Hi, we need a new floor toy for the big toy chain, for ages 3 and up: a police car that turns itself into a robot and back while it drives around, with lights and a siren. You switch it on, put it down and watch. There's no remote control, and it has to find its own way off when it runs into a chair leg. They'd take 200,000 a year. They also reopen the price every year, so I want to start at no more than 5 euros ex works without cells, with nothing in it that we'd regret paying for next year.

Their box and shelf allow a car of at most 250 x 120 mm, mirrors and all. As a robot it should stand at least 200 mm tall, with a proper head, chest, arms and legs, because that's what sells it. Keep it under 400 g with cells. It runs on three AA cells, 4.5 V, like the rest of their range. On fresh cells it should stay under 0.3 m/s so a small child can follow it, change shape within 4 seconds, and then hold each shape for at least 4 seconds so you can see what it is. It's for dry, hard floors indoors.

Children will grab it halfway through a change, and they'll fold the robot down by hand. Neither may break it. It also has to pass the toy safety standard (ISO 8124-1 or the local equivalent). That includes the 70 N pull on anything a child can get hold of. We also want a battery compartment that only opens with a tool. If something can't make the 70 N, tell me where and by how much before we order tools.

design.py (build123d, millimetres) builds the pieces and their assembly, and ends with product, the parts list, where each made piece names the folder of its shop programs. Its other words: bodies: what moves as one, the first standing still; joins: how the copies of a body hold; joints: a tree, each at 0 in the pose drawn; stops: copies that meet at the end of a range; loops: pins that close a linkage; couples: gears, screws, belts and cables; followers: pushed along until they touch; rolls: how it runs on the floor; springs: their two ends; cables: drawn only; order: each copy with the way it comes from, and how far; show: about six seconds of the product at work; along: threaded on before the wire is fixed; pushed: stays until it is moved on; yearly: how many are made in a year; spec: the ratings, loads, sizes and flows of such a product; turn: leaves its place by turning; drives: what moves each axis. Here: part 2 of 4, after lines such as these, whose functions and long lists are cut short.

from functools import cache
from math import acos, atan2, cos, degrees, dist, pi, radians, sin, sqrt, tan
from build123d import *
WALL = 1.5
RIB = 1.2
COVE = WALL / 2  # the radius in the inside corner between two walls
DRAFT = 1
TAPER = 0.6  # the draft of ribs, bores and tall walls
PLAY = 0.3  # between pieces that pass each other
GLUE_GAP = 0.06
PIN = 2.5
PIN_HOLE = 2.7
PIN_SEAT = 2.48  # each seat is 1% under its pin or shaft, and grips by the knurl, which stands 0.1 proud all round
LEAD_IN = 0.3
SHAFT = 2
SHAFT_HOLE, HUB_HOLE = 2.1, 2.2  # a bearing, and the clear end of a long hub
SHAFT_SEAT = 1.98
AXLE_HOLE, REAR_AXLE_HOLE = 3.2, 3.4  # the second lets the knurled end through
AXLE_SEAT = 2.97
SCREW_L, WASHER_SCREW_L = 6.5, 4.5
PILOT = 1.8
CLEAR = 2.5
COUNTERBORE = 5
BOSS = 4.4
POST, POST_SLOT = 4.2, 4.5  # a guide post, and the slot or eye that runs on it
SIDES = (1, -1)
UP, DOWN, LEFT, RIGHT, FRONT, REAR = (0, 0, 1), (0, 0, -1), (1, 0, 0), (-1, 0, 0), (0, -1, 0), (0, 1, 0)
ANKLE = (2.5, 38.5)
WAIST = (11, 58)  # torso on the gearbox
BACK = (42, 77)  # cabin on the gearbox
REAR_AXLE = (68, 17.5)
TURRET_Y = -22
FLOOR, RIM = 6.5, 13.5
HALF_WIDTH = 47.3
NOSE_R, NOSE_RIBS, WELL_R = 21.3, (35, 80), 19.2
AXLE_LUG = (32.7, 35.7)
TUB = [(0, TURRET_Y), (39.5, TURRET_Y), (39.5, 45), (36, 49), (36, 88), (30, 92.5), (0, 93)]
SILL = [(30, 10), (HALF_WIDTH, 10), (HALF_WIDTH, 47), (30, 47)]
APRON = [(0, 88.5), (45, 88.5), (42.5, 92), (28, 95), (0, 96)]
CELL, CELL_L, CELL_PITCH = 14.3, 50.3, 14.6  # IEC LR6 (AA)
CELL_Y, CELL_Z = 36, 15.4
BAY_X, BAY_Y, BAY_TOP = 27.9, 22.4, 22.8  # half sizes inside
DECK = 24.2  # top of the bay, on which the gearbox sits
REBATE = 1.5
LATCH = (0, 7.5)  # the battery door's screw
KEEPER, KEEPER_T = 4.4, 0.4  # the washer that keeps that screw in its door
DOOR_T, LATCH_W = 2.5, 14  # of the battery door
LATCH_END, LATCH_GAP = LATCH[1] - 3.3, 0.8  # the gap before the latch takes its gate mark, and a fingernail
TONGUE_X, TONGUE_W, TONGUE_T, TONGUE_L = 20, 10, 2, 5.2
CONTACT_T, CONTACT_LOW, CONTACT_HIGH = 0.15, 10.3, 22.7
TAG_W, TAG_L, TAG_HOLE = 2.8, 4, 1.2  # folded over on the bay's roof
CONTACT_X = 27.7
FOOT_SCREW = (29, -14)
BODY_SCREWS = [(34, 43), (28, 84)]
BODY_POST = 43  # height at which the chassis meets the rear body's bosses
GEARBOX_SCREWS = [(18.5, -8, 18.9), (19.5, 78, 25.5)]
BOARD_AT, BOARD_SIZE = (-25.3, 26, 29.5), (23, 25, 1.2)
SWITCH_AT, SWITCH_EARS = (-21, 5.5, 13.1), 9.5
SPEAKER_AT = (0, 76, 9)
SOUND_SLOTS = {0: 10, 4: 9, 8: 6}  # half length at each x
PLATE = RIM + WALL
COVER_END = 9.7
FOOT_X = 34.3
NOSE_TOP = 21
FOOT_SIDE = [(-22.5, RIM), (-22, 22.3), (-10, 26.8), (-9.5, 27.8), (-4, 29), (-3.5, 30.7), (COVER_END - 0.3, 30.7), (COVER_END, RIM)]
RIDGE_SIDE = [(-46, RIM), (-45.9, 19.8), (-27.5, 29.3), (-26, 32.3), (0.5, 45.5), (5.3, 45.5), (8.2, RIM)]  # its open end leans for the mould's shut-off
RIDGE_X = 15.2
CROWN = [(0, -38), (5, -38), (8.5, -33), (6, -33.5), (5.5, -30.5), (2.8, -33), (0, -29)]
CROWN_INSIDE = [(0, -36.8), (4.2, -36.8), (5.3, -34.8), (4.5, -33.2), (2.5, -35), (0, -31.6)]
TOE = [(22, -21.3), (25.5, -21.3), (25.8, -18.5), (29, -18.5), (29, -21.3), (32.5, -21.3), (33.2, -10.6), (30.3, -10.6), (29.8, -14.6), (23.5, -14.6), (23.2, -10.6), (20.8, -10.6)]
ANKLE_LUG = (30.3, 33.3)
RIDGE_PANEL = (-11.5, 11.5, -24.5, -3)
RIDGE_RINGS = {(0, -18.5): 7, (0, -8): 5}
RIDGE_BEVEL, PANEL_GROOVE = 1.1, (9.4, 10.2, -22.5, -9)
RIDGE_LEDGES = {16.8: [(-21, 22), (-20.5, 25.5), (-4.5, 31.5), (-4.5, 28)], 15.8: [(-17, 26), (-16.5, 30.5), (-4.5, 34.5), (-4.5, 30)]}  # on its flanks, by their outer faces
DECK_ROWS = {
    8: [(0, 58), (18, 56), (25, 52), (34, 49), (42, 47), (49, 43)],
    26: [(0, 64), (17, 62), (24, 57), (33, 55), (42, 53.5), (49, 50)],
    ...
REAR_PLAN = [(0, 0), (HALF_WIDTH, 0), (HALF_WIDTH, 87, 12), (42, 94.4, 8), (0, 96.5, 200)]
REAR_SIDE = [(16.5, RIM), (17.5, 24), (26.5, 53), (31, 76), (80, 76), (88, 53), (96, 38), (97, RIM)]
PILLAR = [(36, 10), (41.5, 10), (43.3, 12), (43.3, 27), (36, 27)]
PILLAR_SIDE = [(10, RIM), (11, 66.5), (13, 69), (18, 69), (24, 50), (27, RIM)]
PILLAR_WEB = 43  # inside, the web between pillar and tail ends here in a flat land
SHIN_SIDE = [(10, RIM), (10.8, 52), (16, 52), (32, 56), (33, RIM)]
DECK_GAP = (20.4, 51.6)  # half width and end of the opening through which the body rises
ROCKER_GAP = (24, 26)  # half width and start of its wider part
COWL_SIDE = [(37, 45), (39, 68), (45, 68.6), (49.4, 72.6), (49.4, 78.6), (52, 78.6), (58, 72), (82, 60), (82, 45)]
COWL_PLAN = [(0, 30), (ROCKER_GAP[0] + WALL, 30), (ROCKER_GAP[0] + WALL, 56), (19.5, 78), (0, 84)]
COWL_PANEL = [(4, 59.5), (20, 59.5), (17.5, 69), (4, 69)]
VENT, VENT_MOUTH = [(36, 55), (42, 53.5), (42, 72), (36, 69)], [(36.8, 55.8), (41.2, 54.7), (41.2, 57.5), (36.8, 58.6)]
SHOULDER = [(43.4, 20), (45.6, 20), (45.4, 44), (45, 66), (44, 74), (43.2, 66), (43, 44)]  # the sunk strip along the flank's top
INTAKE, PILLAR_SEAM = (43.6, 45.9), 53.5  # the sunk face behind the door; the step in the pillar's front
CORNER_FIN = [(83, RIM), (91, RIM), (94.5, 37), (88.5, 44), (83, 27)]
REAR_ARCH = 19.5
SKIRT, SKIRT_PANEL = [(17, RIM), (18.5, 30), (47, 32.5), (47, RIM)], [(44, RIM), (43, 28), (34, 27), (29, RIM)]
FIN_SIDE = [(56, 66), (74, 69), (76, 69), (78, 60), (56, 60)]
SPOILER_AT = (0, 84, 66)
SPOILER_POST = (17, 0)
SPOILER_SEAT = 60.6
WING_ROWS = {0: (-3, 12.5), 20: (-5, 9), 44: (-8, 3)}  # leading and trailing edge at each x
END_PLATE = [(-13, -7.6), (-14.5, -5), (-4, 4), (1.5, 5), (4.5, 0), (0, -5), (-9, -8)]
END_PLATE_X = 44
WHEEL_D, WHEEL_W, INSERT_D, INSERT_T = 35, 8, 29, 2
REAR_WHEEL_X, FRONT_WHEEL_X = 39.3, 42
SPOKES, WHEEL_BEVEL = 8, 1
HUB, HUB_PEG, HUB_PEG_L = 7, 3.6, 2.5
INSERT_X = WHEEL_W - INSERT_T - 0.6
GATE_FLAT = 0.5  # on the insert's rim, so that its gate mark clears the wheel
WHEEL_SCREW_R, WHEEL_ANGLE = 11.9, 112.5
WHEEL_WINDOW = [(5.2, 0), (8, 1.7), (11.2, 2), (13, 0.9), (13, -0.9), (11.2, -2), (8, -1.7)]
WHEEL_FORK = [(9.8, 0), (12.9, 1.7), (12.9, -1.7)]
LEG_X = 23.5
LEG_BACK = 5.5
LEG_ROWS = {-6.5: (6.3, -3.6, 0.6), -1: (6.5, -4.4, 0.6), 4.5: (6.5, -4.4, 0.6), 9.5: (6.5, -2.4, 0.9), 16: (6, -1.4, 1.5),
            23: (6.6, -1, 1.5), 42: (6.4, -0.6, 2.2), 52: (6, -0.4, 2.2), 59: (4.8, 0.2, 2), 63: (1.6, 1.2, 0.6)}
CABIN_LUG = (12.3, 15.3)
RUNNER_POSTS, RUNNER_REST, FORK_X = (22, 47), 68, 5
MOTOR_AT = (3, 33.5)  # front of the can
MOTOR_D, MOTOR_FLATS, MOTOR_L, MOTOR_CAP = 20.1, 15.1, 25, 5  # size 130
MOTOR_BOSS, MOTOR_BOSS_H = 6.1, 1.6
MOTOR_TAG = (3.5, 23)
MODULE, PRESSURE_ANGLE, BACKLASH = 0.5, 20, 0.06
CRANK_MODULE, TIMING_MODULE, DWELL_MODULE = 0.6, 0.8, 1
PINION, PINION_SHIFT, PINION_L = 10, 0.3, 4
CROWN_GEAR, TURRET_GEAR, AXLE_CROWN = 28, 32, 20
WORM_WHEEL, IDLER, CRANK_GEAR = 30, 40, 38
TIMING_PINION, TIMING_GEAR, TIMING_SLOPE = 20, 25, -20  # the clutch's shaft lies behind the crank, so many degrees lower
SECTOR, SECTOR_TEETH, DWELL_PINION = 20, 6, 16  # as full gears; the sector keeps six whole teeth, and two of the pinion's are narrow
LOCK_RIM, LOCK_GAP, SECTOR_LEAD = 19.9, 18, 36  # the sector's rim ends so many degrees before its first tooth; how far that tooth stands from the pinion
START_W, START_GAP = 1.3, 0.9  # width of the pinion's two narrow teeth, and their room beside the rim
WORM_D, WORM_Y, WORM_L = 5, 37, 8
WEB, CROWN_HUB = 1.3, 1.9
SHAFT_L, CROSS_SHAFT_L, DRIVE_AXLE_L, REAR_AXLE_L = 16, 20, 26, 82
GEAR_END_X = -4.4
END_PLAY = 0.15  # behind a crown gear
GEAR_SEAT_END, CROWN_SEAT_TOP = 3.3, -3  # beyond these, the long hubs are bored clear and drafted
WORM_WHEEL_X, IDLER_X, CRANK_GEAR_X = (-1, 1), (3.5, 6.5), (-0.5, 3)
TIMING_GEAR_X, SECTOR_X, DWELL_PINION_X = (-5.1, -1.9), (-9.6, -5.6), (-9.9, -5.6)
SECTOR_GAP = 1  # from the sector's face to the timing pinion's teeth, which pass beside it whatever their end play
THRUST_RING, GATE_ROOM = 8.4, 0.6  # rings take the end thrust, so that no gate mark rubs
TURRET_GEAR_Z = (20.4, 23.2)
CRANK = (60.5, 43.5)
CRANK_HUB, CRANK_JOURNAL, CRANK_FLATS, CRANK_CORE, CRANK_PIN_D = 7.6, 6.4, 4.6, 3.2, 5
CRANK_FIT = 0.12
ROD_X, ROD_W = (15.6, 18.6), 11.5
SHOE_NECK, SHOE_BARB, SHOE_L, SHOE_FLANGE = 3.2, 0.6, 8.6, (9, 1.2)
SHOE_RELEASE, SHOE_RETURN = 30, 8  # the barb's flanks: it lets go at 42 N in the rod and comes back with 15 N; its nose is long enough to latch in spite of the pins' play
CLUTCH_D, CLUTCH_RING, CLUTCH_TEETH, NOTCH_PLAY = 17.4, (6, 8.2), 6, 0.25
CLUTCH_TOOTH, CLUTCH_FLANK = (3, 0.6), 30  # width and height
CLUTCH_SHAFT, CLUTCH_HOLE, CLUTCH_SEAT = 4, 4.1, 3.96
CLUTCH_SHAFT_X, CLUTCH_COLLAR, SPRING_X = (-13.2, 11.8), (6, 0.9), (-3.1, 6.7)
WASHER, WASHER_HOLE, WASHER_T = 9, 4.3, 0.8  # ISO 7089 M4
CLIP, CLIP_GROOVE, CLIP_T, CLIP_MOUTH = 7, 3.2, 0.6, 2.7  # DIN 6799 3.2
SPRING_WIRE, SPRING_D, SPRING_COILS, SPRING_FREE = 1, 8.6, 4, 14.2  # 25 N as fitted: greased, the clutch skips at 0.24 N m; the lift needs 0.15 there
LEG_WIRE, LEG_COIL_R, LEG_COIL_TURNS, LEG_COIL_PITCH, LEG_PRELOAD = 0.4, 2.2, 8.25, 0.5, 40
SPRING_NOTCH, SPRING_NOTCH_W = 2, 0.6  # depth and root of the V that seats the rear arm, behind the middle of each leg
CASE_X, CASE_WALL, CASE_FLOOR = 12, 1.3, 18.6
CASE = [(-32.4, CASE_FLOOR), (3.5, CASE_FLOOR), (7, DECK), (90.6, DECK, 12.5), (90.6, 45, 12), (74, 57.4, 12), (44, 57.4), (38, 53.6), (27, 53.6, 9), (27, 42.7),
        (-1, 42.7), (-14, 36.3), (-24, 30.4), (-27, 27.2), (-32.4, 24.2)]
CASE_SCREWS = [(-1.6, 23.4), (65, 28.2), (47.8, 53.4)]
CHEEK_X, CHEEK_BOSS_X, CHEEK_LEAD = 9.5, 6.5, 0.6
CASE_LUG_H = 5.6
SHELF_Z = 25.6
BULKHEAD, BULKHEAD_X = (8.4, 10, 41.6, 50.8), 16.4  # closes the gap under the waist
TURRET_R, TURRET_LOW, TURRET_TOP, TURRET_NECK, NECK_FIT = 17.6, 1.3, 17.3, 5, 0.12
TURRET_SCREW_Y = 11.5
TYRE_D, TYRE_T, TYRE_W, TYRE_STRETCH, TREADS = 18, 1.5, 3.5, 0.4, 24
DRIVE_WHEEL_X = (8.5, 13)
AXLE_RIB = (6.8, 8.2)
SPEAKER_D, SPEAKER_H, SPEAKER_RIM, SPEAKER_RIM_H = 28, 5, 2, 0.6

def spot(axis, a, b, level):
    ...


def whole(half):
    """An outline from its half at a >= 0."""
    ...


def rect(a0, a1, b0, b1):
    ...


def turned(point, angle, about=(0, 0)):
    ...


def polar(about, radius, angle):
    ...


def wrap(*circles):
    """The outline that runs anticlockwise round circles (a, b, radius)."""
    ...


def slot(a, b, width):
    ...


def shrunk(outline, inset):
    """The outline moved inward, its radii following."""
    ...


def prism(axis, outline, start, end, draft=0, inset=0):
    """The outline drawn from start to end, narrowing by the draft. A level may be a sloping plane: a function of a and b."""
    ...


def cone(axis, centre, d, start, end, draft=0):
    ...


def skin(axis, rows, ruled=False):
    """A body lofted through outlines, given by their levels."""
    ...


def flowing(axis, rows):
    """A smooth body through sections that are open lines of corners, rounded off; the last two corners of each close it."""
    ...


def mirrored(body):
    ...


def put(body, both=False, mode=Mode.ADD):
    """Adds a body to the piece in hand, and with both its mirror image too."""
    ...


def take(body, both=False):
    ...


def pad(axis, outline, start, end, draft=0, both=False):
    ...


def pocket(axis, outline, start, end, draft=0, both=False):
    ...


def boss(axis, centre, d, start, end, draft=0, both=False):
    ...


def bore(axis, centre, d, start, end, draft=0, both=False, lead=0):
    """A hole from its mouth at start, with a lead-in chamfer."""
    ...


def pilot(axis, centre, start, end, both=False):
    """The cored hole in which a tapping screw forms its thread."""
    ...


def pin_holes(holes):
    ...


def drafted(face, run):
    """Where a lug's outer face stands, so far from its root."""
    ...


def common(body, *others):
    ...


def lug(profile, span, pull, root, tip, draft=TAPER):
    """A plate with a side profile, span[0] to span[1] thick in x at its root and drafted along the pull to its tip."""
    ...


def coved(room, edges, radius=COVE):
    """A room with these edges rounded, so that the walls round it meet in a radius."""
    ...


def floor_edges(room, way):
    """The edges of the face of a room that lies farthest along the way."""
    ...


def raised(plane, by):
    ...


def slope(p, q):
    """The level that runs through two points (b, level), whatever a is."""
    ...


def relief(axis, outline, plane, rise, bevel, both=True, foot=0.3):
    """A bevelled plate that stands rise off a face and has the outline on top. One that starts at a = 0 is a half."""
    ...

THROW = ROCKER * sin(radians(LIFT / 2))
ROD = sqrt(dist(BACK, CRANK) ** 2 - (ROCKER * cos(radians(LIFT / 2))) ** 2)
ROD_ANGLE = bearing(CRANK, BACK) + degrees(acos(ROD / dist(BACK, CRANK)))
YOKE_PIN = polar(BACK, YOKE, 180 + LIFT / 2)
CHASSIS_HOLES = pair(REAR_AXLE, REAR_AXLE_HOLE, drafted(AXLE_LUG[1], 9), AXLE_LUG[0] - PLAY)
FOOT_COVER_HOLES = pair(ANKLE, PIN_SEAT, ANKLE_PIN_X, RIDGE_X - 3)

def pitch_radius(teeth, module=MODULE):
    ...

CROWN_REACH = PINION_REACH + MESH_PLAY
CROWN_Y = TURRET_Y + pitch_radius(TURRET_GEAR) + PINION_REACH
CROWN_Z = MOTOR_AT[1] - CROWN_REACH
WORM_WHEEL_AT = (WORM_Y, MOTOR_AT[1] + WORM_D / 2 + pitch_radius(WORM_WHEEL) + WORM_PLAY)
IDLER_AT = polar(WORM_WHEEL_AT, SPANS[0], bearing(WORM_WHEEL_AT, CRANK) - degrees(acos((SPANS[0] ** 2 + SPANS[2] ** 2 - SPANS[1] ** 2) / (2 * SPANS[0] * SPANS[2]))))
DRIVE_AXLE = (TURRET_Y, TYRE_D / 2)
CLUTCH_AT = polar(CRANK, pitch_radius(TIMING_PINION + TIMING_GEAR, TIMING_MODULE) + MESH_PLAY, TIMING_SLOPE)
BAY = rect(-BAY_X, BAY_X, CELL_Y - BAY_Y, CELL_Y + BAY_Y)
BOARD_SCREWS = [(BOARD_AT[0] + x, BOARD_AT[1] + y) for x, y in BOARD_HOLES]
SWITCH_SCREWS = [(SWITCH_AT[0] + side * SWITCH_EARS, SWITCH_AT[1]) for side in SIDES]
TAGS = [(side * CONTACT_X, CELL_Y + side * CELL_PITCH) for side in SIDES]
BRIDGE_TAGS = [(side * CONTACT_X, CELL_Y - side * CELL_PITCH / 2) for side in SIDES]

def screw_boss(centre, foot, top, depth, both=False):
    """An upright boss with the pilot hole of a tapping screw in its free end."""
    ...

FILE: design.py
def make_chassis():
    inside, turret = FLOOR + WALL, (0, TURRET_Y)
    with BuildPart() as chassis:
        pad("z", whole(TUB), RIM, FLOOR, 3)
        boss("z", turret, 2 * NOSE_R, RIM, FLOOR, 3)
        pad("z", SILL, RIM, RIM - WALL, both=True)
        pad("z", whole(APRON), RIM, RIM - WALL)
        for angle in NOSE_RIBS:
            pad("z", [turned(p, angle, turret) for p in rect(-1.2, 1.2, TURRET_Y - NOSE_R - 0.6, TURRET_Y - NOSE_R + 1.2)], RIM, FLOOR, 3, both=True)
        tub = prism("z", whole(TUB), RIM, inside, 3, WALL)
        take(coved(tub, floor_edges(tub, DOWN)))
        bore("z", turret, 2 * (NOSE_R - WALL), RIM, inside, 3)
        bore("z", turret, 2 * WELL_R, inside, FLOOR)
        # Bay for three AA cells, open below, with a rebate for its door
        put(prism("z", BAY, inside, inside + WALL, inset=-REBATE - WALL))
        put(prism("z", BAY, inside, DECK, TAPER, -WALL))
        fillet([edge for edge in chassis.edges().filter_by_position(Axis.Z, inside + WALL - 0.1, inside + WALL + 0.1)
                if abs(edge.center().X) < BAY_X + WALL and abs(edge.center().Y - CELL_Y) < BAY_Y + WALL], COVE)
        boss("z", LATCH, BOSS + 0.2, inside, RIM + 1, DRAFT)
        pad("z", rect(-LATCH_W / 2 - 1.7, LATCH_W / 2 + 1.7, LATCH_END - LATCH_GAP - WALL, CELL_Y - BAY_Y - 1), inside, inside + WALL)
        bay = prism("z", BAY, inside, BAY_TOP, TAPER)
        take(coved(bay, floor_edges(bay, UP).filter_by(Axis.X)))  # the contacts lie flat in its other two corners
        take(prism("z", BAY, FLOOR, inside, inset=-REBATE))
        pocket("z", rect(-LATCH_W / 2 - 0.2, LATCH_W / 2 + 0.2, LATCH_END - LATCH_GAP, CELL_Y), FLOOR, inside)
        bore("z", LATCH, KEEPER + 0.2, inside, inside + KEEPER_T + 0.1)
        pilot("z", LATCH, inside + KEEPER_T + 0.1, RIM + 1)
        for side in SIDES:  # rails, behind whose lips the contacts slide in
            for step in (-1.5, 0.5, 1.5):
                y, lip = CELL_Y + side * step * CELL_PITCH, CONTACT_X - 1
                tee = [(lip - 1.3, -2.6), (lip, -2.6), (lip, -0.7), (BAY_X + 1, -0.7), (BAY_X + 1, 0.7), (lip, 0.7), (lip, 2.6), (lip - 1.3, 2.6)]
                put(common(prism("z", [(side * a, y + b) for a, b in tee], BAY_TOP + 0.2, CONTACT_LOW - 0.3, TAPER), prism("z", BAY, FLOOR, DECK, inset=-0.5)))
        for x, y in TAGS + BRIDGE_TAGS:
            pocket("z", rect(x, x - 1.1 * x / CONTACT_X, y - TAG_W / 2 - 0.2, y + TAG_W / 2 + 0.2), BAY_TOP, DECK)
        # Two windows in the bay's rear wall take the door's tongues
        pocket("z", rect(TONGUE_X - TONGUE_W / 2 - PLAY, TONGUE_X + TONGUE_W / 2 + PLAY, CELL_Y + BAY_Y - 1, CELL_Y + BAY_Y + 5), inside, inside + TONGUE_T + 1.2, both=True)
        pocket("z", rect(TONGUE_X - TONGUE_W / 2 - PLAY, TONGUE_X + TONGUE_W / 2 + PLAY, CELL_Y + BAY_Y, CELL_Y + BAY_Y + REBATE + PLAY), FLOOR, inside, both=True)
        # Webs that join the posts and the speaker's seat to the walls beside them
        for (x, y), reach, top in ((BODY_SCREWS[0], 4.6, RIM), (BOARD_SCREWS[0], 3, inside + WALL)):
            pad("z", rect(x, x + reach, y - 2, y + 2), inside, top, TAPER, both=x > 0)
        pad("z", rect(BAY_X + 1, BODY_SCREWS[0][0], BODY_SCREWS[0][1] - 2, BODY_SCREWS[0][1] + 2), inside, DECK, TAPER, both=True)
        pad("z", rect(-8, 8, CELL_Y + BAY_Y + 2, SPEAKER_AT[1]), inside, inside + WALL)
        x, y, _ = GEARBOX_SCREWS[1]
        pad("z", rect(-x, x, y - 2.5, y + 2.5), inside, SPEAKER_AT[2] + 1.8)
        pad("z", rect(-8, 8, SPEAKER_AT[1], TUB[-1][1] - 1), inside, SPEAKER_AT[2] + 1.8)
        # Posts for foot cover, rear body and gearbox: all are screwed from below, so the chassis comes off with its board
        for centre, top in [(FOOT_SCREW, RIM), *((c, BODY_POST) for c in BODY_SCREWS), *(((x, y), z) for x, y, z in GEARBOX_SCREWS)]:
            taper = 2 * (top - FLOOR) * tan(radians(TAPER))
            boss("z", centre, COUNTERBORE + 2 * RIB + taper, inside, top, TAPER, both=True)
            bore("z", centre, COUNTERBORE + taper, FLOOR, top - WALL, TAPER, both=True)
            bore("z", centre, CLEAR, top - WALL, top, both=True)
        for centre, foot in zip(BOARD_SCREWS, (inside, DECK)):
            screw_boss(centre, foot, BOARD_AT[2], SCREW_L - BOARD_SIZE[2] + 0.5)
        bore("z", BOARD_SCREWS[0], CLEAR, FLOOR, BOARD_AT[2] - SCREW_L - 0.8, TAPER)
        for centre in SWITCH_SCREWS:
            screw_boss(centre, inside, SWITCH_AT[2], SWITCH_AT[2] - FLOOR)
        pocket("z", rect(SWITCH_AT[0] - 4.2, SWITCH_AT[0] + 4.2, SWITCH_AT[1] - 3, SWITCH_AT[1] + 3), FLOOR, inside)
        # Seat and sound slots of the speaker
        boss("z", SPEAKER_AT, SPEAKER_D + 0.2 + 2 * RIB, inside, SPEAKER_AT[2] + 1.8)
        bore("z", SPEAKER_AT, SPEAKER_D + 0.2, SPEAKER_AT[2] + 1.8, SPEAKER_AT[2], lead=0.3)
        bore("z", SPEAKER_AT, SPEAKER_D - 2 * SPEAKER_RIM, SPEAKER_AT[2], inside)
        for x, half in SOUND_SLOTS.items():
            pocket("z", slot((x, SPEAKER_AT[1] - half), (x, SPEAKER_AT[1] + half), 2), FLOOR, inside, both=x > 0)
        # Bearings of the rear axle
        y, z = REAR_AXLE
        put(lug(wrap((y - 6, inside, 0), (y + 6, inside, 0), (y, z, 3.6)), AXLE_LUG, "z", inside, z + 4), both=True)
        pin_holes(CHASSIS_HOLES)
    return chassis.part


def make_battery_door():
    top, end = FLOOR + WALL, CELL_Y + BAY_Y
    low, tip = top - DOOR_T, end + TONGUE_L
    tongue = [(end - 2, top - 0.5), (end + 1.3, top - 0.5), (end + 1.3, top + 0.1), (tip - 0.6, top + 0.1), (tip, top + 0.7), (tip, top + TONGUE_T - 0.4), (end - 1, top + TONGUE_T), (end - 2, top)]
    with BuildPart() as door:
        put(prism("z", BAY, top, low, DRAFT, 0.2 - REBATE))
        pad("z", rect(-LATCH_W / 2, LATCH_W / 2, LATCH_END, CELL_Y), top, low, DRAFT)
        bore("z", LATCH, COUNTERBORE, low, FLOOR)
        bore("z", LATCH, CLEAR, FLOOR, top)
        pad("x", tongue, TONGUE_X - TONGUE_W / 2, TONGUE_X + TONGUE_W / 2, both=True)
        for side in SIDES:  # ribs that keep the cells apart
            y = CELL_Y + side * CELL_PITCH / 2
            pad("z", rect(-20, 20, y - RIB / 2, y + RIB / 2), top, top + 2.5)
    return door.part


def foot_cover_body(inset):
    """Nose, ridge and both feet; with an inset, the room under them, open below and behind."""
    low, end = RIM - inset, COVER_END + 3 * inset
    nose = cone("z", (0, TURRET_Y), 2 * (NOSE_R + 0.7 - inset), low, NOSE_TOP - inset, 2)
    plan = cone("z", (0, TURRET_Y), 2 * (NOSE_R + 0.7 - inset), low, 50, 2).fuse(prism("z", rect(-30, 30, TURRET_Y, 30), low, 50))
    bodies = []
    for side, half, draft in ((FOOT_SIDE, FOOT_X, 1), (RIDGE_SIDE, RIDGE_X, 2)):
        profile = [(end if inset and y >= side[-2][0] else q[0], low if z == RIM else q[1]) for (y, z), q in zip(side, shrunk(side, inset))]
        bodies.append(common(prism("x", profile, -50, 50), prism("z", rect(inset - half, half - inset, -60, 60), low, 50, draft)))
    bodies = [nose, bodies[0], common(bodies[1], plan)]
    if inset:
        bodies = [coved(room, [edge for edge in room.edges() if edge.center().Z > low + 0.1 and edge.center().Y < end - 0.1]) for room in bodies]
    return bodies[0].fuse(*bodies[1:])


def ridge_bevel(z):
    """The corner that comes off the ridge where its edge stands at the height z."""
    x = RIDGE_X - (z - RIM) * tan(radians(2))
    return [(x - RIDGE_BEVEL - 0.2, z + 0.2), (x + 0.2, z - RIDGE_BEVEL - 0.2), (x + 0.2, z + 0.2)]


def make_foot_cover():
    toes, snout, panel = slope(*FOOT_SIDE[1:3]), slope(*RIDGE_SIDE[1:3]), slope(*RIDGE_SIDE[3:5])
    (y, z), root = ANKLE, FOOT_SIDE[-2][1] - 0.5
    with BuildPart() as cover:
        put(foot_cover_body(0))
        pad("z", rect(PLAY - HALF_WIDTH, HALF_WIDTH - PLAY, FOOT_SIDE[0][0], COVER_END), RIM, PLATE)
        pocket("x", [(FOOT_SIDE[0][0], PLATE - 0.8), (FOOT_SIDE[0][0] + 1.6, PLATE), (FOOT_SIDE[0][0], PLATE)], FOOT_X + 0.1, HALF_WIDTH, both=True)  # the guns ride up here
        for face, profile in RIDGE_LEDGES.items():
            put(lug(profile, (RIDGE_X - 1.5, face), "z", RIM, 40), both=True)
        for top, end in ((snout, RIDGE_SIDE[0][0]), (panel, RIDGE_SIDE[5][0])):  # the ridge's edges are bevelled both ways from its step
            take(skin("y", {y: ridge_bevel(top(0, y)) for y in (RIDGE_SIDE[2][0], end)}, ruled=True), both=True)
        take(foot_cover_body(WALL))
        relief("z", TOE, toes, 1, 0.3)
        relief("z", CROWN, snout, 0.7, 0.2)
        pocket("z", whole(CROWN_INSIDE), raised(snout, 1), raised(snout, 0.1))
        relief("z", rect(*RIDGE_PANEL), panel, 0.7, 0.8, both=False)
        pocket("z", rect(*PANEL_GROOVE), raised(panel, 1), raised(panel, 0.3), both=True)
        for centre, d in RIDGE_RINGS.items():
            take(common(cone("z", centre, d, 30, 50).cut(cone("z", centre, d - 2, 30, 50)), prism("z", rect(-9, 9, -24, -4), raised(panel, 0.3), raised(panel, 2))))
        put(lug(wrap((y - 5, root, 0), (y + 5, root, 0), (y, z, 3.4)), ANKLE_LUG, "z", root, z + 4), both=True)
        put(lug(wrap((y - 3.4, root, 0), (y + 2.8, root, 0), (y, z, 2.6)), (RIDGE_X - 1.6, LEG_X - 6.8), "z", root, z + 3), both=True)
        pin_holes(FOOT_COVER_HOLES)
        put(common(cone("z", FOOT_SCREW, BOSS + 0.3, 28, RIM, TAPER), foot_cover_body(WALL / 2)), both=True)
        pilot("z", FOOT_SCREW, RIM, RIM + 9, both=True)
    return cover.part


SPRING_EDGE = ANKLE[1] + LEG_COIL_R + LEG_WIRE / 2


@cache
def rear_deck(drop):
    """All that lies under the tail's top, or so much lower."""
    across = lambda row: [(-x, z - drop) for x, z in row[:0:-1]] + [(x, z - drop) for x, z in row] + [(row[-1][0], 0), (-row[-1][0], 0)]
    return flowing("y", {y: across(row) for y, row in DECK_ROWS.items()})


@cache
def rear_body(inset):
    """The tail of the car with its two pillars; with an inset, the room inside, open below."""
    low = RIM - inset
    side = lambda outline: prism("x", [(q[0], low if z == RIM else q[1]) for (y, z), q in zip(outline, shrunk(outline, inset))], -60, 60)
    tail = common(prism("z", whole(REAR_PLAN), low, 80, DRAFT, inset), side(REAR_SIDE), rear_deck(1.1 * inset))
    pillar = common(prism("z", PILLAR, low, 75, TAPER, inset), side(PILLAR_SIDE))
    shins = common(prism("z", rect(-40, 40, 0, 40), low, 75, TAPER, inset), side(SHIN_SIDE))
    cowl = common(prism("z", whole(COWL_PLAN), 12, 80, TAPER, inset), side(COWL_SIDE))
    if inset:
        flank = [edge for edge in tail.edges() if abs(edge.center().X) > HALF_WIDTH - 2 * inset and edge.center().Y < REAR_SIDE[2][0]]
        tail = coved(tail, tail.faces().filter_by(GeomType.BSPLINE).edges() + flank)
        shins = coved(shins, shins.edges().filter_by_position(Axis.Z, PILLAR_WEB, 80))
    return shins.fuse(*mirrored(pillar)).fuse(tail).fuse(cowl)


def arch(centre, radius):
    """A wheel arch, open below."""
    y, z = centre
    return wrap((y - radius - 1, z - 40, 0), (y + radius + 1, z - 40, 0), (y, z, radius))


def make_rear_body():
    x, y = SPOILER_POST[0], SPOILER_AT[1] + SPOILER_POST[1]
    lip = SPRING_EDGE - SPRING_NOTCH
    notch = [(LEG_X + a, z) for a, z in whole([(SPRING_NOTCH_W / 2 + SPRING_NOTCH, lip), (SPRING_NOTCH_W / 2, SPRING_EDGE)])]
    with BuildPart() as body:
        put(rear_body(0))
        put(common(prism("x", SKIRT, 46, 49), prism("z", rect(40, HALF_WIDTH + 0.7, 0, 60), RIM, 40, DRAFT)), both=True)
        pocket("x", SKIRT_PANEL, slope((RIM, HALF_WIDTH - 0.3), (SKIRT_PANEL[1][1], HALF_WIDTH - 0.15)), 50, both=True)  # open below, and drafted that way
        put(lug(CORNER_FIN, (HALF_WIDTH - 2.5, HALF_WIDTH + 0.7), "z", RIM, 50), both=True)
        put(lug(FIN_SIDE, (-1, 1), "z", 60, 72))
        boss("z", (x, y), 5.4, SPOILER_SEAT - 5, SPOILER_SEAT, DRAFT, both=True)
        take(rear_body(WALL))
        take(common(prism("z", PILLAR, RIM - WALL, PILLAR_WEB, TAPER, WALL), prism("z", rect(0, 50, PILLAR_SIDE[3][0], 30), RIM, PILLAR_WEB)), both=True)
        pocket("y", [(10, 12), (29.5, 12), (27.5, lip), *notch, (10, lip)], 5, 14, both=True)  # each leg's spring bears in the notch of this opening, whose side leans for the mould's shut-off
        pocket("z", whole([(DECK_GAP[0], 0), (DECK_GAP[0], ROCKER_GAP[1] - 3), ROCKER_GAP, (ROCKER_GAP[0], DECK_GAP[1])]), 12, 80, TAPER)
        pocket("x", arch(REAR_AXLE, REAR_ARCH), 37, 50, both=True)
        for outline, depth in ((VENT, 0.6), (SHOULDER, 0.4)):
            take(prism("z", outline, 62, 45, DRAFT).cut(rear_deck(depth)), both=True)
        pocket("z", VENT_MOUTH, 60, 52, DRAFT, both=True)
        pocket("z", COWL_PANEL, raised(slope(*COWL_SIDE[6:8]), 0.2), raised(slope(*COWL_SIDE[6:8]), -0.5), both=True)
        (y0, z0), (y1, z1) = REAR_SIDE[1:3]
        take(common(prism("x", [(y0 - 1, z0 + 1), (y0 + 0.85, z0 + 1), (y1 + 0.55, z1), (y1 - 1, z1)], 40, 50), prism("z", rect(*INTAKE, 0, 40), 60, z0, TAPER)), both=True)
        front = slope(*[point[::-1] for point in PILLAR_SIDE[:2]])
        pocket("y", rect(PILLAR[0][0] - 1, PILLAR[2][0], PILLAR_SEAM, 70), raised(front, -1), raised(front, 0.3), both=True)
        put(common(cone("z", (x, y), 5.2, SPOILER_SEAT, SPOILER_SEAT - 6.5, DRAFT), rear_deck(WALL / 2)), both=True)
        bore("z", (x, y), PIN + GLUE_GAP, SPOILER_SEAT, SPOILER_SEAT - 6.5, both=True, lead=0.3)
        for centre in BODY_SCREWS:
            put(common(cone("z", centre, BOSS + 0.4, 62, BODY_POST, TAPER), rear_deck(WALL / 2)), both=True)
            pilot("z", centre, BODY_POST, BODY_POST + 9.5, both=True)
    return body.part


def make_spoiler():
    seat = SPOILER_SEAT - SPOILER_AT[2]
    with BuildPart() as spoiler:
        stations = {side * x: ends for x, ends in WING_ROWS.items() for side in SIDES}
        put(skin("x", {x: [(a, -0.4), (a + 2, -1), (b - 1, -0.4), (b, 0), (b, 0.9), (a + 3, 1.1), (a, 0.4)] for x, (a, b) in sorted(stations.items())}, ruled=True))
        for tip in (-9, 6):
            put(lug(END_PLATE, (END_PLATE_X - 1, END_PLATE_X + 1), "z", 0, tip), both=True)
        x, y = SPOILER_POST
        pad("z", slot((x, y - 2), (x, y + 2.5), 3.2), 0, seat, DRAFT, both=True)
        boss("z", SPOILER_POST, PIN, seat, seat - 5, both=True)
        put(lug([(-2, 0), (11, 0), (10.5, 4), (6, 4)], (-0.8, 0.8), "z", 0, 5))
    return spoiler.part


WHEEL_SCREWS = [polar((0, 0), side * WHEEL_SCREW_R, WHEEL_ANGLE) for side in SIDES]


def wheel_dish(base):
    """A wheel along x from its closed back at base, hollow toward the outside, with the pilot and the screw holes for its insert."""
    face, seat = base + WHEEL_W, base + INSERT_X
    with BuildPart() as dish:
        with BuildSketch(Plane.XY):
            with BuildLine():
                Polyline((base, 0), (base, WHEEL_D / 2 - WHEEL_BEVEL), (base + WHEEL_BEVEL, WHEEL_D / 2), (face, WHEEL_D / 2 - 0.15), (face, INSERT_D / 2 + 0.2), (base + WALL, INSERT_D / 2 + 0.05),
                         (base + WALL, HUB / 2), (seat, HUB / 2 - 0.1), (seat, 0), close=True)
            make_face()
        revolve(axis=Axis.X)
        fillet([e for e in dish.edges().filter_by(GeomType.CIRCLE) if e.radius > WHEEL_D / 2 - 1 and e.arc_center.X > seat], 1.2)
        fillet([e for e in dish.edges().filter_by(GeomType.CIRCLE) if abs(e.arc_center.X - base - WALL) < 0.01], COVE)
        bore("x", (0, 0), HUB_PEG + 0.15, seat, base + WALL, TAPER, lead=0.3)
        for centre in WHEEL_SCREWS:
            bore("x", centre, CLEAR, base, base + WALL)
    return dish.part


def make_rear_wheel():
    with BuildPart() as wheel:
        put(wheel_dish(0))
        boss("x", (0, 0), HUB - 1, WALL, INSERT_X - HUB_PEG_L - 0.2)  # a floor between the axle and the insert's peg
        boss("x", (0, 0), HUB - 1, 0, AXLE_LUG[1] + PLAY - REAR_WHEEL_X, DRAFT)
        bore("x", (0, 0), AXLE_SEAT, AXLE_LUG[1] + PLAY - REAR_WHEEL_X, REAR_AXLE_L / 2 - REAR_WHEEL_X, lead=0.3)  # its floor stops the press
    return wheel.part


def make_wheel_insert():
    back = WALL - INSERT_X
    with BuildPart() as insert:
        with BuildSketch(Plane.YZ):
            Circle(INSERT_D / 2)
            for window, start in ((WHEEL_FORK, 0), (WHEEL_WINDOW, 180 / SPOKES)):
                with PolarLocations(0, SPOKES, start):
                    Polygon(*window[::-1], align=None, mode=Mode.SUBTRACT)
        extrude(amount=INSERT_T)
        chamfer([e for e in insert.edges().group_by(Axis.X)[-1] if e.geom_type == GeomType.CIRCLE], 0.4)
        pocket("x", rect(-INSERT_D / 2, INSERT_D / 2, INSERT_D / 2 - GATE_FLAT, INSERT_D), 0, INSERT_T)
        boss("x", (0, 0), 7.6, INSERT_T, INSERT_T + 0.7, 30)
        bore("x", (0, 0), 5, INSERT_T + 0.7, INSERT_T - 0.3, 20)
        boss("x", (0, 0), 2.4, INSERT_T - 0.3, INSERT_T + 0.5, 30)
        boss("x", (0, 0), HUB_PEG, 0, -HUB_PEG_L)
        chamfer(insert.edges().group_by(Axis.X)[0], 0.3)
        for side in SIDES:
            boss("x", (side * WHEEL_SCREW_R, 0), BOSS + 0.1, back + SCREW_L - WALL + 0.2, back, TAPER)
        chamfer(insert.edges().group_by(Axis.X)[0], LEAD_IN)  # clears the radius in the wheel's dish
        for side in SIDES:
            pilot("x", (side * WHEEL_SCREW_R, 0), back, back + SCREW_L - WALL + 0.2)
    return insert.part


# ---- Gears
def gear_outline(teeth, axis, module, backlash, kept):
    """Involute teeth, the first on the first axis of the sketch; a pinion's are shifted outward. Only those are drawn that are kept."""
    shift, pressure = PINION_SHIFT * (teeth == PINION), radians(PRESSURE_ANGLE)
    pitch = pitch_radius(teeth, module)
    base, root, tip = pitch * cos(pressure), pitch + module * (shift - 1.25), pitch + module * (1 + shift)
    involute = lambda angle: tan(angle) - angle
    half = lambda r: degrees((module * (pi / 2 + 2 * shift * tan(pressure)) - backlash) / (2 * pitch) + involute(pressure) - involute(acos(min(base / r, 1))))
    foot = base if base - root > 0.1 else root
    with BuildSketch(Plane.YZ if axis == "x" else Plane.XY) as outline:
        with BuildLine():
            for k, after in zip(kept, [*kept[1:], kept[0] + teeth]):
                at = lambda r, way, tooth=k: polar((0, 0), r, tooth * 360 / teeth + way * half(r))
                for way in SIDES:
                    ThreePointArc(at(foot, way), at((foot + tip) / 2, way), at(tip, way))
                    if foot > root:
                        Line(at(root, way), at(foot, way))
                Line(at(tip, -1), at(tip, 1))
                if after > k + 1:
                    ThreePointArc(at(root, 1), at(root, 0, (k + after) / 2), at(root, -1, after))
                else:
                    Line(at(root, 1), at(root, -1, after))
        make_face()
    return outline.sketch


def spur(axis, teeth, start, end, module=MODULE, backlash=BACKLASH, kept=None):
    outline = gear_outline(teeth, axis, module, backlash, kept or range(teeth))
    add(Solid.extrude(outline.face().moved(Location(spot(axis, 0, 0, start))), spot(axis, 0, 0, end - start)))


def crown(teeth):
    """A web whose teeth stand up along z, their pitch plane at z = 0."""
    inner, outer, root = pitch_radius(teeth) - 0.3, pitch_radius(teeth) + 1.1, -1.25 * MODULE
    boss("z", (0, 0), 2 * outer + 0.1, root, root - WEB)
    with PolarLocations(0, teeth):
        add(prism("x", [(-0.55, root), (0.55, root), (0.13, MODULE), (-0.13, MODULE)], inner, outer))


def clutch_teeth(mode, play=0):
    (width, height), run = CLUTCH_TOOTH, CLUTCH_TOOTH[1] / tan(radians(CLUTCH_FLANK))
    section = [(0, -width / 2), (0, width / 2), (height, width / 2 - run), (height, run - width / 2)]
    with Locations(*[Location((TIMING_GEAR_X[0], 0, 0), (k * 360 / CLUTCH_TEETH, 0, 0)) for k in range(CLUTCH_TEETH)]):
        add(prism("y", section, CLUTCH_RING[0] - play, CLUTCH_RING[1] + play), mode=mode)


def make_pinion():
    with BuildPart() as pinion:
        spur("z", PINION, 0, PINION_L)
        bore("z", (0, 0), SHAFT_SEAT, PINION_L, 0, lead=0.15)
    return pinion.part


def make_crown_gear():
    low, top, foot = TURRET_GEAR_Z[0] - CROWN_Z, CROWN_HUB, CASE_FLOOR + CASE_WALL + END_PLAY - CROWN_Z
    with BuildPart() as gear:
        crown(CROWN_GEAR)
        boss("z", (0, 0), 4.4, -1, top)
        boss("z", (0, 0), 6.4, low + 4, -1, -2)
        spur("z", PINION, low, low + 4)
        boss("z", (0, 0), 3.8, low, foot)  # bears on the gearbox's floor, and keeps the crown in mesh
        bore("z", (0, 0), SHAFT_SEAT, foot, top, lead=0.15)
        bore("z", (0, 0), HUB_HOLE, top, CROWN_SEAT_TOP, DRAFT)
    return gear.part


def make_turret_gear():
    thick, top = TURRET_GEAR_Z[1] - TURRET_GEAR_Z[0], SHELF_Z - PLAY - TURRET_GEAR_Z[0]
    with BuildPart() as gear:
        spur("z", TURRET_GEAR, 0, thick)
        bore("z", (0, 0), 12, thick, WEB, 3)
        boss("z", (0, 0), 5, WEB, top, DRAFT)
        bore("z", (0, 0), SHAFT_SEAT, 0, top, lead=0.2)
    return gear.part


def make_axle_crown():
    end = CROWN_REACH - AXLE_RIB[0] + END_PLAY
    with BuildPart() as gear:
        crown(AXLE_CROWN)
        boss("z", (0, 0), 5.4, -1, end)
        boss("z", (0, 0), 5, -1, 1)
        bore("z", (0, 0), AXLE_SEAT, end, 1, lead=0.2)
    return gear.part


def make_worm():
    lead, tip, root = pi * MODULE, WORM_D / 2 + MODULE, WORM_D / 2 - 1.25 * MODULE
    gap = lambda r: (lead / 2 + BACKLASH) / 2 + (r - WORM_D / 2) * tan(radians(PRESSURE_ANGLE))
    section = Face(Wire.make_polygon([(r, 0, way * gap(r)) for r, way in ((root, -1), (tip + 0.1, -1), (tip + 0.1, 1), (root, 1))]))
    groove = Solid.sweep(section, Edge.make_helix(lead, lead, WORM_D / 2), is_frenet=True)
    with BuildPart() as worm:
        Cylinder(tip, WORM_L, rotation=(0, 0, 45))
        for turn in range(-3, 3):
            take(groove.moved(Location((0, 0, turn * lead))))
        bore("z", (0, 0), SHAFT_SEAT, -WORM_L / 2, WORM_L / 2, lead=0.15)
    return worm.part


def make_worm_wheel():
    end = IDLER_X[1] + 0.2
    with BuildPart() as gear:
        spur("x", WORM_WHEEL, *WORM_WHEEL_X, backlash=0.15)  # thinned for the worm's lead
        spur("x", PINION, WORM_WHEEL_X[1], end)
        boss("x", (0, 0), THRUST_RING, WORM_WHEEL_X[0], GEAR_END_X, DRAFT)  # takes the gate beside the case's boss
        bore("x", (0, 0), SHAFT_SEAT, GEAR_END_X, end, lead=0.2)
        bore("x", (0, 0), HUB_HOLE, end, GEAR_SEAT_END, DRAFT)
    return gear.part


def make_idler():
    with BuildPart() as gear:
        spur("x", IDLER, *IDLER_X)
        bore("x", (0, 0), 16, IDLER_X[0], IDLER_X[1] - WEB, 3)
        boss("x", (0, 0), 7.8, IDLER_X[1] - WEB, IDLER_X[0], 2)
        spur("x", PINION, GEAR_END_X, IDLER_X[0], CRANK_MODULE)
        bore("x", (0, 0), SHAFT_SEAT, GEAR_END_X, IDLER_X[1], lead=0.2)
        bore("x", (0, 0), SHAFT + 2 * PLAY, IDLER_X[1], GEAR_SEAT_END, DRAFT)
    return gear.part


def make_crank_gear():
    """Runs loose on the crank's journal, and passes the drive on to the timing gear. Its ring bears on the dwell pinion's, and keeps its teeth off the sector's."""
    end = DWELL_PINION_X[1] + 0.2
    with BuildPart() as gear:
        spur("x", CRANK_GEAR, *CRANK_GEAR_X, CRANK_MODULE)
        spur("x", TIMING_PINION, CRANK_GEAR_X[0], SECTOR_X[1] + SECTOR_GAP, TIMING_MODULE)
        boss("x", (0, 0), THRUST_RING, CRANK_GEAR_X[0], end)
        bore("x", (0, 0), 18.4, CRANK_GEAR_X[1], CRANK_GEAR_X[0] + WALL, 2)
        boss("x", (0, 0), CRANK_JOURNAL + 2 * WALL, CRANK_GEAR_X[0] + WALL, CRANK_GEAR_X[1], 2)
        bore("x", (0, 0), CRANK_JOURNAL + CRANK_FIT, CRANK_GEAR_X[1], end, TAPER, lead=LEAD_IN)
    return gear.part

def make_timing_gear():
    """Loose on the clutch's shaft; a spring holds its notches on the clutch's teeth, and they skip if the robot is held."""
    with BuildPart() as gear:
        spur("x", TIMING_GEAR, *TIMING_GEAR_X, TIMING_MODULE)
        bore("x", (0, 0), 15, TIMING_GEAR_X[1], SPRING_X[0], 2)
        boss("x", (0, 0), SPRING_D - 2 * SPRING_WIRE - 0.2, SPRING_X[0], CRANK_GEAR_X[1], TAPER)
        clutch_teeth(Mode.SUBTRACT, NOTCH_PLAY)
        bore("x", (0, 0), CLUTCH_HOLE, TIMING_GEAR_X[0], CRANK_GEAR_X[1], lead=LEAD_IN)
    return gear.part


def make_clutch():
    """A sector of teeth turns the dwell pinion by half a turn; then the rim locks it, and the toy drives on as car or robot."""
    face, back = DWELL_PINION_X[0], SECTOR_X[1]
    rim = lambda over, x: prism("x", [(0, 0), *(polar((0, 0), LOCK_RIM, a) for a in (LOCK_GAP - over, 90, 180, last + over))], x, back)
    last, disc = -SECTOR_TEETH * 360 / SECTOR, cone("x", (0, 0), LOCK_RIM, face, back)
    with BuildPart() as clutch:
        spur("x", SECTOR, face, back, DWELL_MODULE, 0.1, range(-SECTOR_TEETH, 2))
        take(rim(180 / SECTOR, face).cut(disc))  # a tooth at each end is cut down to the rim; the leading one starts the pinion by its narrow tooth
        put(common(rim(0, face + START_W + START_GAP), disc))
        boss("x", (0, 0), CLUTCH_D, SECTOR_X[1], TIMING_GEAR_X[0])
        bore("x", (0, 0), 14.4, face, TIMING_GEAR_X[0] - 2.2, 2)
        boss("x", (0, 0), 8, TIMING_GEAR_X[0] - 2.2, SECTOR_X[0], 2)
        bore("x", (0, 0), 2 * CLUTCH_RING[0] - 0.6, TIMING_GEAR_X[0], TIMING_GEAR_X[0] - 0.6)  # clears the timing gear's gate
        clutch_teeth(Mode.ADD)
        bore("x", (0, 0), CLUTCH_SEAT, SECTOR_X[0], TIMING_GEAR_X[0], lead=0.2)
    return clutch.part


CRANK_PIN_END, CRANK_SHOULDER, CRANK_END = ROD_X[1] + SHOE_FLANGE[1] + PLAY, CRANK_GEAR_X[1] + 0.2, -CASE_X - 0.2


def crank_flats(play):
    """The end of the crank's journal, or with play the dwell pinion's bore."""
    start, end = DWELL_PINION_X
    d = 2 * drafted(CRANK_JOURNAL / 2, CRANK_SHOULDER - end) + play
    return common(cone("x", (0, 0), d, end, start, TAPER), prism("x", rect(-9, 9, -(CRANK_FLATS + play) / 2, (CRANK_FLATS + play) / 2), end, start, TAPER))


def make_dwell_pinion():
    """Two teeth are narrow, as in a counter: beside them it rests on the clutch's rim, and by them it is started. The crank's flats clock it to the dead centres."""
    start, end = DWELL_PINION_X
    with BuildPart() as gear:
        spur("x", DWELL_PINION, start, end - GATE_ROOM, DWELL_MODULE, 0.1, [k for k in range(DWELL_PINION) if k % (DWELL_PINION // 2)])
        spur("x", DWELL_PINION, start, start + START_W, DWELL_MODULE, 0.1)
        boss("x", (0, 0), THRUST_RING, start, end)
        take(crank_flats(0.06).rotate(Axis.X, ROD_ANGLE - TIMING_SLOPE))
        bore("x", (0, 0), CRANK_JOURNAL + 2 * LEAD_IN, end, end - LEAD_IN, 45)
    return gear.part


def make_crank():
    """Web, pin and shaft in one: the shaft runs in both halves of the case, and a screw keeps it in."""
    with BuildPart() as crank:
        pad("x", wrap((0, 0, CRANK_HUB / 2 + 2), (THROW, 0, CRANK_PIN_D / 2 + 2)), *CABIN_LUG)
        boss("x", (0, 0), CRANK_HUB, CABIN_LUG[0], CRANK_SHOULDER, TAPER)
        boss("x", (0, 0), CRANK_JOURNAL, CRANK_SHOULDER, DWELL_PINION_X[1], TAPER)
        put(crank_flats(0))
        boss("x", (0, 0), POST, DWELL_PINION_X[0], CRANK_END)
        boss("x", (THROW, 0), CRANK_PIN_D, CABIN_LUG[1], CRANK_PIN_END)
        for end in (0, -1):
            chamfer(crank.edges().group_by(Axis.X)[end], LEAD_IN)
        bore("x", (0, 0), CRANK_CORE, CABIN_LUG[1], DWELL_PINION_X[1] + 1, TAPER)
        pilot("x", (0, 0), CRANK_END, DWELL_PINION_X[1] + 1)
        pilot("x", (THROW, 0), CRANK_PIN_END, CABIN_LUG[0])
    return crank.part


def shoe_flank(play):
    """One side of the shoe, from the crank's pin along the rod: neck, long ramp, barb and steep nose."""
    neck, barb = CRANK_PIN_D / 2 + play, CRANK_PIN_D / 2 + SHOE_BARB + play
    crest = SHOE_NECK + SHOE_BARB / tan(radians(SHOE_RETURN))
    return [(0, neck), (SHOE_NECK, neck), (crest, barb), (crest + (SHOE_BARB + play) / tan(radians(SHOE_RELEASE)) - play, neck)]


def both_ways(half):
    return half + [(a, -b, *radius) for a, b, *radius in half[::-1]]


def make_rod():
    """Its rails hold the shoe by two ridges. Folded by hand, the robot springs them apart and the shoe runs up the slot; the crank's next stroke draws it home."""
    play, end = 0.1, SHOE_L + 2 * THROW + PLAY
    flank = shoe_flank(play)
    (_, wide), (ridge, narrow) = flank[-2:]
    with BuildPart() as rod:
        pad("x", both_ways([(-ROD_W / 2, -ROD_W / 2, ROD_W / 2), (end + 1, -ROD_W / 2, 5), (ROD + 3, -1.8, 3)]), *ROD_X)
        chamfer(rod.edges().filter_by(lambda edge: edge.bounding_box().size.X < 1), LEAD_IN)
        pocket("x", both_ways([*flank, (ridge + 0.3, narrow), (ridge + 1.3, wide), (end - 1, wide), (end, narrow)]), *ROD_X)
        bore("x", (0, 0), CRANK_PIN_D + 2 * play, *ROD_X)
        bore("x", (ROD, 0), PIN_HOLE, *ROD_X[::-1], lead=LEAD_IN)
    return rod.part


def make_rod_shoe():
    """Lies in the rod's slot before the crank's pin, and hangs on the pin by its flange."""
    (d, thick), face = SHOE_FLANGE, ROD_X[1] + 0.1
    *flank, (_, neck) = shoe_flank(0)
    crest, barb = flank[-1]
    with BuildPart() as shoe:
        pad("x", both_ways([(1.6, neck), *flank[1:], (SHOE_L, barb - (SHOE_L - crest) * tan(radians(SHOE_RELEASE)))]), face, ROD_X[0] + 0.1)
        pad("x", wrap((0, 0, d / 2), (SHOE_L - 3, 0, 4)), face, face + thick)
        bore("x", (0, 0), CRANK_PIN_D + CRANK_FIT, ROD_X[0], face + thick)
        pocket("x", slot((4.6, 0), (6.2, 0), 2), face + thick, ROD_X[0], TAPER)
    return shoe.part


# ---- Gearbox
CLIP_X = SPRING_X[1] + WASHER_T


def gearbox_half(side):
    """Case, motor cradle and half bearings, with the cheek that carries torso, cabin and yoke pin. Drawn on the left."""
    wall, floor = CASE_X - CASE_WALL, CASE_FLOOR + CASE_WALL
    y, z = MOTOR_AT
    ends = {1: (IDLER_X[1] + 0.5, IDLER_X[1] + PLAY), -1: (PLAY - GEAR_END_X, PLAY - GEAR_END_X)}[side]
    rib = lambda outline, to=0: put(common(prism("x", outline, wall + 0.2, to, TAPER), prism("x", CASE, 0, CASE_X, TAPER, CASE_WALL / 2)))
    cheek = wrap((*WAIST, 3.2), (18, 57.2, 0), (24, 42, 0), (28, 42, 0), (46, 50, 0), (*BACK, 4))
    with BuildPart() as half:
        pad("x", CASE, 0, CASE_X, DRAFT)
        pad("x", cheek, CASE_X, CHEEK_X)
        put(common(prism("x", cheek, CHEEK_X, 0), prism("x", CASE, CHEEK_X, 0, TAPER, -0.15)))  # under the cheek the wall's draft is reversed
        take(prism("x", CASE, 0, wall, DRAFT, CASE_WALL))
        pad("x", rect(*BULKHEAD), 0, BULKHEAD_X, TAPER)
        for face, way in ((CASE_X, 1), (CHEEK_X, -1)):  # the cheek's top leads the cabin's fork on
            top = BACK[1] + 4
            pocket("y", [(face - way * CHEEK_LEAD, top), (face, top - 2 * CHEEK_LEAD), (face, top)], BACK[0] - 8, BACK[0] + 5)
        boss("x", WAIST, 5.8, CHEEK_X, CHEEK_BOSS_X, 2)
        bore("x", WAIST, PIN_HOLE, CASE_X, CHEEK_BOSS_X, lead=LEAD_IN)
        bore("x", BACK, PIN_HOLE, CASE_X, CHEEK_X, lead=LEAD_IN)
        boss("x", YOKE_PIN, 5.4, CHEEK_X, FORK_X + PLAY, DRAFT)
        if side > 0:  # the yoke pin comes from the right, and ends in this boss
            bore("x", YOKE_PIN, PIN + 0.1, FORK_X + PLAY, CASE_X, lead=LEAD_IN)
        else:
            bore("x", YOKE_PIN, PIN_SEAT, CASE_X, FORK_X + PLAY, lead=LEAD_IN)
        # The motor lies between two walls, on its bosses
        for face, way in ((y - 0.1, -1), (y + MOTOR_L + 0.1, 1)):
            rib(rect(face, face + way * 1.4, DECK - 1, z + 5.5 - 4 * min(way, 0)))
            bore("y", (0, z), MOTOR_BOSS + 0.1, face - way, face + way * 2)
        rib(rect(y + 9, y + 10.4, DECK, 43), 3)
        take(motor_can(0.1, y + 8, y + 11.4).moved(Location((0, 0, z))))
        pocket("x", rect(y + MOTOR_TAG[1] - 2.5, y + MOTOR_L + 1, z + 7, z + 13), 0, MOTOR_TAG[0] + 2.5)  # the motor's leads leave here
        # Half bearings of the two upright shafts and of the turret's neck
        rib(rect(-32, TURRET_Y + 2.4, SHELF_Z, SHELF_Z + 1.6))
        rib(rect(CROWN_Y - 4, CROWN_Y + 2.6, CROWN_Z + 2.1, CROWN_Z + 3.7))
        bore("z", (0, TURRET_Y), SHAFT_HOLE, SHELF_Z - 1, SHELF_Z + 2)
        bore("z", (0, TURRET_Y), TURRET_NECK + NECK_FIT, CASE_FLOOR - 1, floor + 0.2)
        bore("z", (0, CROWN_Y), SHAFT_HOLE, CASE_FLOOR - 1, CASE_FLOOR + SHAFT_L + 0.4)
        for centre, end in zip((WORM_WHEEL_AT, IDLER_AT), ends):
            boss("x", centre, 4.6, wall, end, TAPER)
            bore("x", centre, SHAFT_HOLE, end, wall, lead=LEAD_IN)
        if side > 0:  # bearings of crank and clutch
            boss("x", CRANK, CRANK_HUB + 3.2, wall, IDLER_X[1] + 0.5, TAPER)
            bore("x", CRANK, CRANK_HUB + CRANK_FIT, CASE_X, IDLER_X[1] + 0.5, TAPER, lead=LEAD_IN)
            boss("x", CLUTCH_AT, CLUTCH_SHAFT + 3, wall, CLIP_X + CLIP_T + PLAY, TAPER)
            bore("x", CLUTCH_AT, CLUTCH_HOLE, CLIP_X + CLIP_T + PLAY, CASE_X, lead=LEAD_IN)
        else:
            boss("x", CRANK, THRUST_RING, wall, wall - GATE_ROOM)
            bore("x", CRANK, POST + CRANK_FIT, wall - GATE_ROOM, CASE_X, lead=LEAD_IN)
            boss("x", CLUTCH_AT, CLUTCH_SHAFT + 3, CASE_X, -CLUTCH_SHAFT_X[0], TAPER)
            bore("x", CLUTCH_AT, CLUTCH_HOLE, wall, -CLUTCH_SHAFT_X[0], lead=LEAD_IN)
        for centre in CASE_SCREWS:  # the left half's bosses enter the right half's and align them
            y, z = centre
            web = 1.6 if side > 0 else 3
            rib(rect(y - web, y + web, *sorted((z, z + (6 if z > MOTOR_AT[1] else -6)))))
            if side > 0:
                put(cone("x", centre, BOSS + 0.2, wall, -1, TAPER))
                pilot("x", centre, -1, 8)
            else:
                boss("x", centre, COUNTERBORE + 2.2, wall, 0, TAPER)
                bore("x", centre, COUNTERBORE, CASE_X, 1 + WALL, TAPER)
                bore("x", centre, BOSS + 0.1, 0, 1)
                bore("x", centre, CLEAR, 0, wall)
        for x, y, z in GEARBOX_SCREWS:
            section, root = rect(y - BOSS / 2, y + BOSS / 2, z, z + CASE_LUG_H), wall + 0.5
            put(prism("x", section, root, x + BOSS / 2, TAPER, (root - x) * tan(radians(TAPER))))
            take(prism("x", section, wall, x - BOSS / 2, TAPER, CASE_WALL))
            bore("z", (x, y), PILOT, z - 0.1, z + CASE_LUG_H + 0.1)
        if side < 0:
            mirror(about=Plane.YZ, mode=Mode.REPLACE)
    return half.part


def make_left_gearbox():
    return gearbox_half(1)


def make_right_gearbox():
    return gearbox_half(-1)


# ---- Turret: when the toy is held back, the shaft that drives its wheels swings it round
def turret_half(rim, end):
    """A cup from its rim at the axle's height to its closed end, with windows for the wheels and half bearings."""
    way, reach = (1 if end > rim else -1), TYRE_D / 2 - 1.5
    boss("z", (0, 0), 2 * TURRET_R, rim, end, 3)
    rib = prism("z", rect(*AXLE_RIB, -20, 20), end - way * 0.5, rim - way * 0.5, TAPER)
    for room in cone("z", (0, 0), 2 * (TURRET_R - WEB), rim, end - way * WEB, 3).cut(*mirrored(rib)).solids():
        take(coved(room, room.edges() - floor_edges(room, (0, 0, -way)), WEB / 2))
    pocket("z", rect(DRIVE_WHEEL_X[0] - 0.2, DRIVE_WHEEL_X[1] + 0.6, -reach, reach), end, end - way * 2 * WEB, both=True)
    bore("x", (0, rim), AXLE_HOLE, -DRIVE_WHEEL_X[0], DRIVE_WHEEL_X[0])


def make_turret():
    rim, roof = DRIVE_AXLE[1], TURRET_TOP - WEB
    with BuildPart() as turret:
        turret_half(rim, TURRET_TOP)
        boss("z", (0, 0), TURRET_NECK + 4, TURRET_TOP, CASE_FLOOR)
        boss("z", (0, 0), TURRET_NECK, CASE_FLOOR, TURRET_GEAR_Z[0] - 0.2)
        bore("z", (0, 0), SHAFT_HOLE, roof, TURRET_GEAR_Z[0], lead=0.3)
        for side in SIDES:
            screw_boss((0, side * TURRET_SCREW_Y), roof, rim - 1, 7)
    return turret.part


def make_turret_cover():
    rim = DRIVE_AXLE[1]
    with BuildPart() as cover:
        turret_half(rim, TURRET_LOW)
        chamfer([e for e in cover.edges().group_by(Axis.Z)[0] if e.geom_type == GeomType.CIRCLE], 0.9)
        pocket("z", rect(CROWN_REACH - 0.6, CROWN_REACH + 2.6, -3, 3), TURRET_LOW + WEB, TURRET_LOW + WEB - 0.4)  # clears the axle crown's gate mark
        for side in SIDES:
            centre = (0, side * TURRET_SCREW_Y)
            boss("z", centre, COUNTERBORE + 2.2, TURRET_LOW + WEB, rim, TAPER)
            bore("z", centre, COUNTERBORE, TURRET_LOW, rim - 1 - WALL, TAPER)
            bore("z", centre, BOSS + 0.1, rim, rim - 1)
            bore("z", centre, CLEAR, TURRET_LOW, rim)
    return cover.part


def make_drive_wheel():
    width, seat = DRIVE_WHEEL_X[1] - DRIVE_WHEEL_X[0], TYRE_D - 2 * TYRE_T
    with BuildPart() as wheel:
        boss("x", (0, 0), seat + 1.4, 0, width - TYRE_W)
        boss("x", (0, 0), seat, width - TYRE_W, width, TAPER)
        bore("x", (0, 0), seat - 2.6, width, WEB, DRAFT)
        boss("x", (0, 0), 5.8, WEB, width, DRAFT)
        bore("x", (0, 0), AXLE_SEAT, 0, width, lead=0.3)
    return wheel.part


def make_tyre():
    with BuildPart() as tyre:
        with BuildSketch(Plane.YZ):
            Circle(TYRE_D / 2)
            with PolarLocations(TYRE_D / 2 + 0.25, TREADS, 180 / TREADS):
                Circle(0.6, mode=Mode.SUBTRACT)
        extrude(amount=TYRE_W - 0.5)
        bore("x", (0, 0), TYRE_D - 2 * TYRE_T - TYRE_STRETCH, 0, TYRE_W)
    return tyre.part


# ---- Legs, torso and cabin
def leg_body(inset):
    """A leg; with an inset, its hollow, open behind."""
    rows, levels = {}, list(LEG_ROWS)
    for z, (half, front, bevel) in LEG_ROWS.items():
        half, front = max(half - inset, 0.9), front + inset
        z += {levels[0]: -inset, levels[-1]: -1.6 * inset}.get(z, 0)
        rows[z] = whole([(half - min(bevel, 0.6 * half) - 0.2, front), (half - 0.2, front + bevel), (half, LEG_BACK + inset)])
    return skin("z", rows, ruled=True)
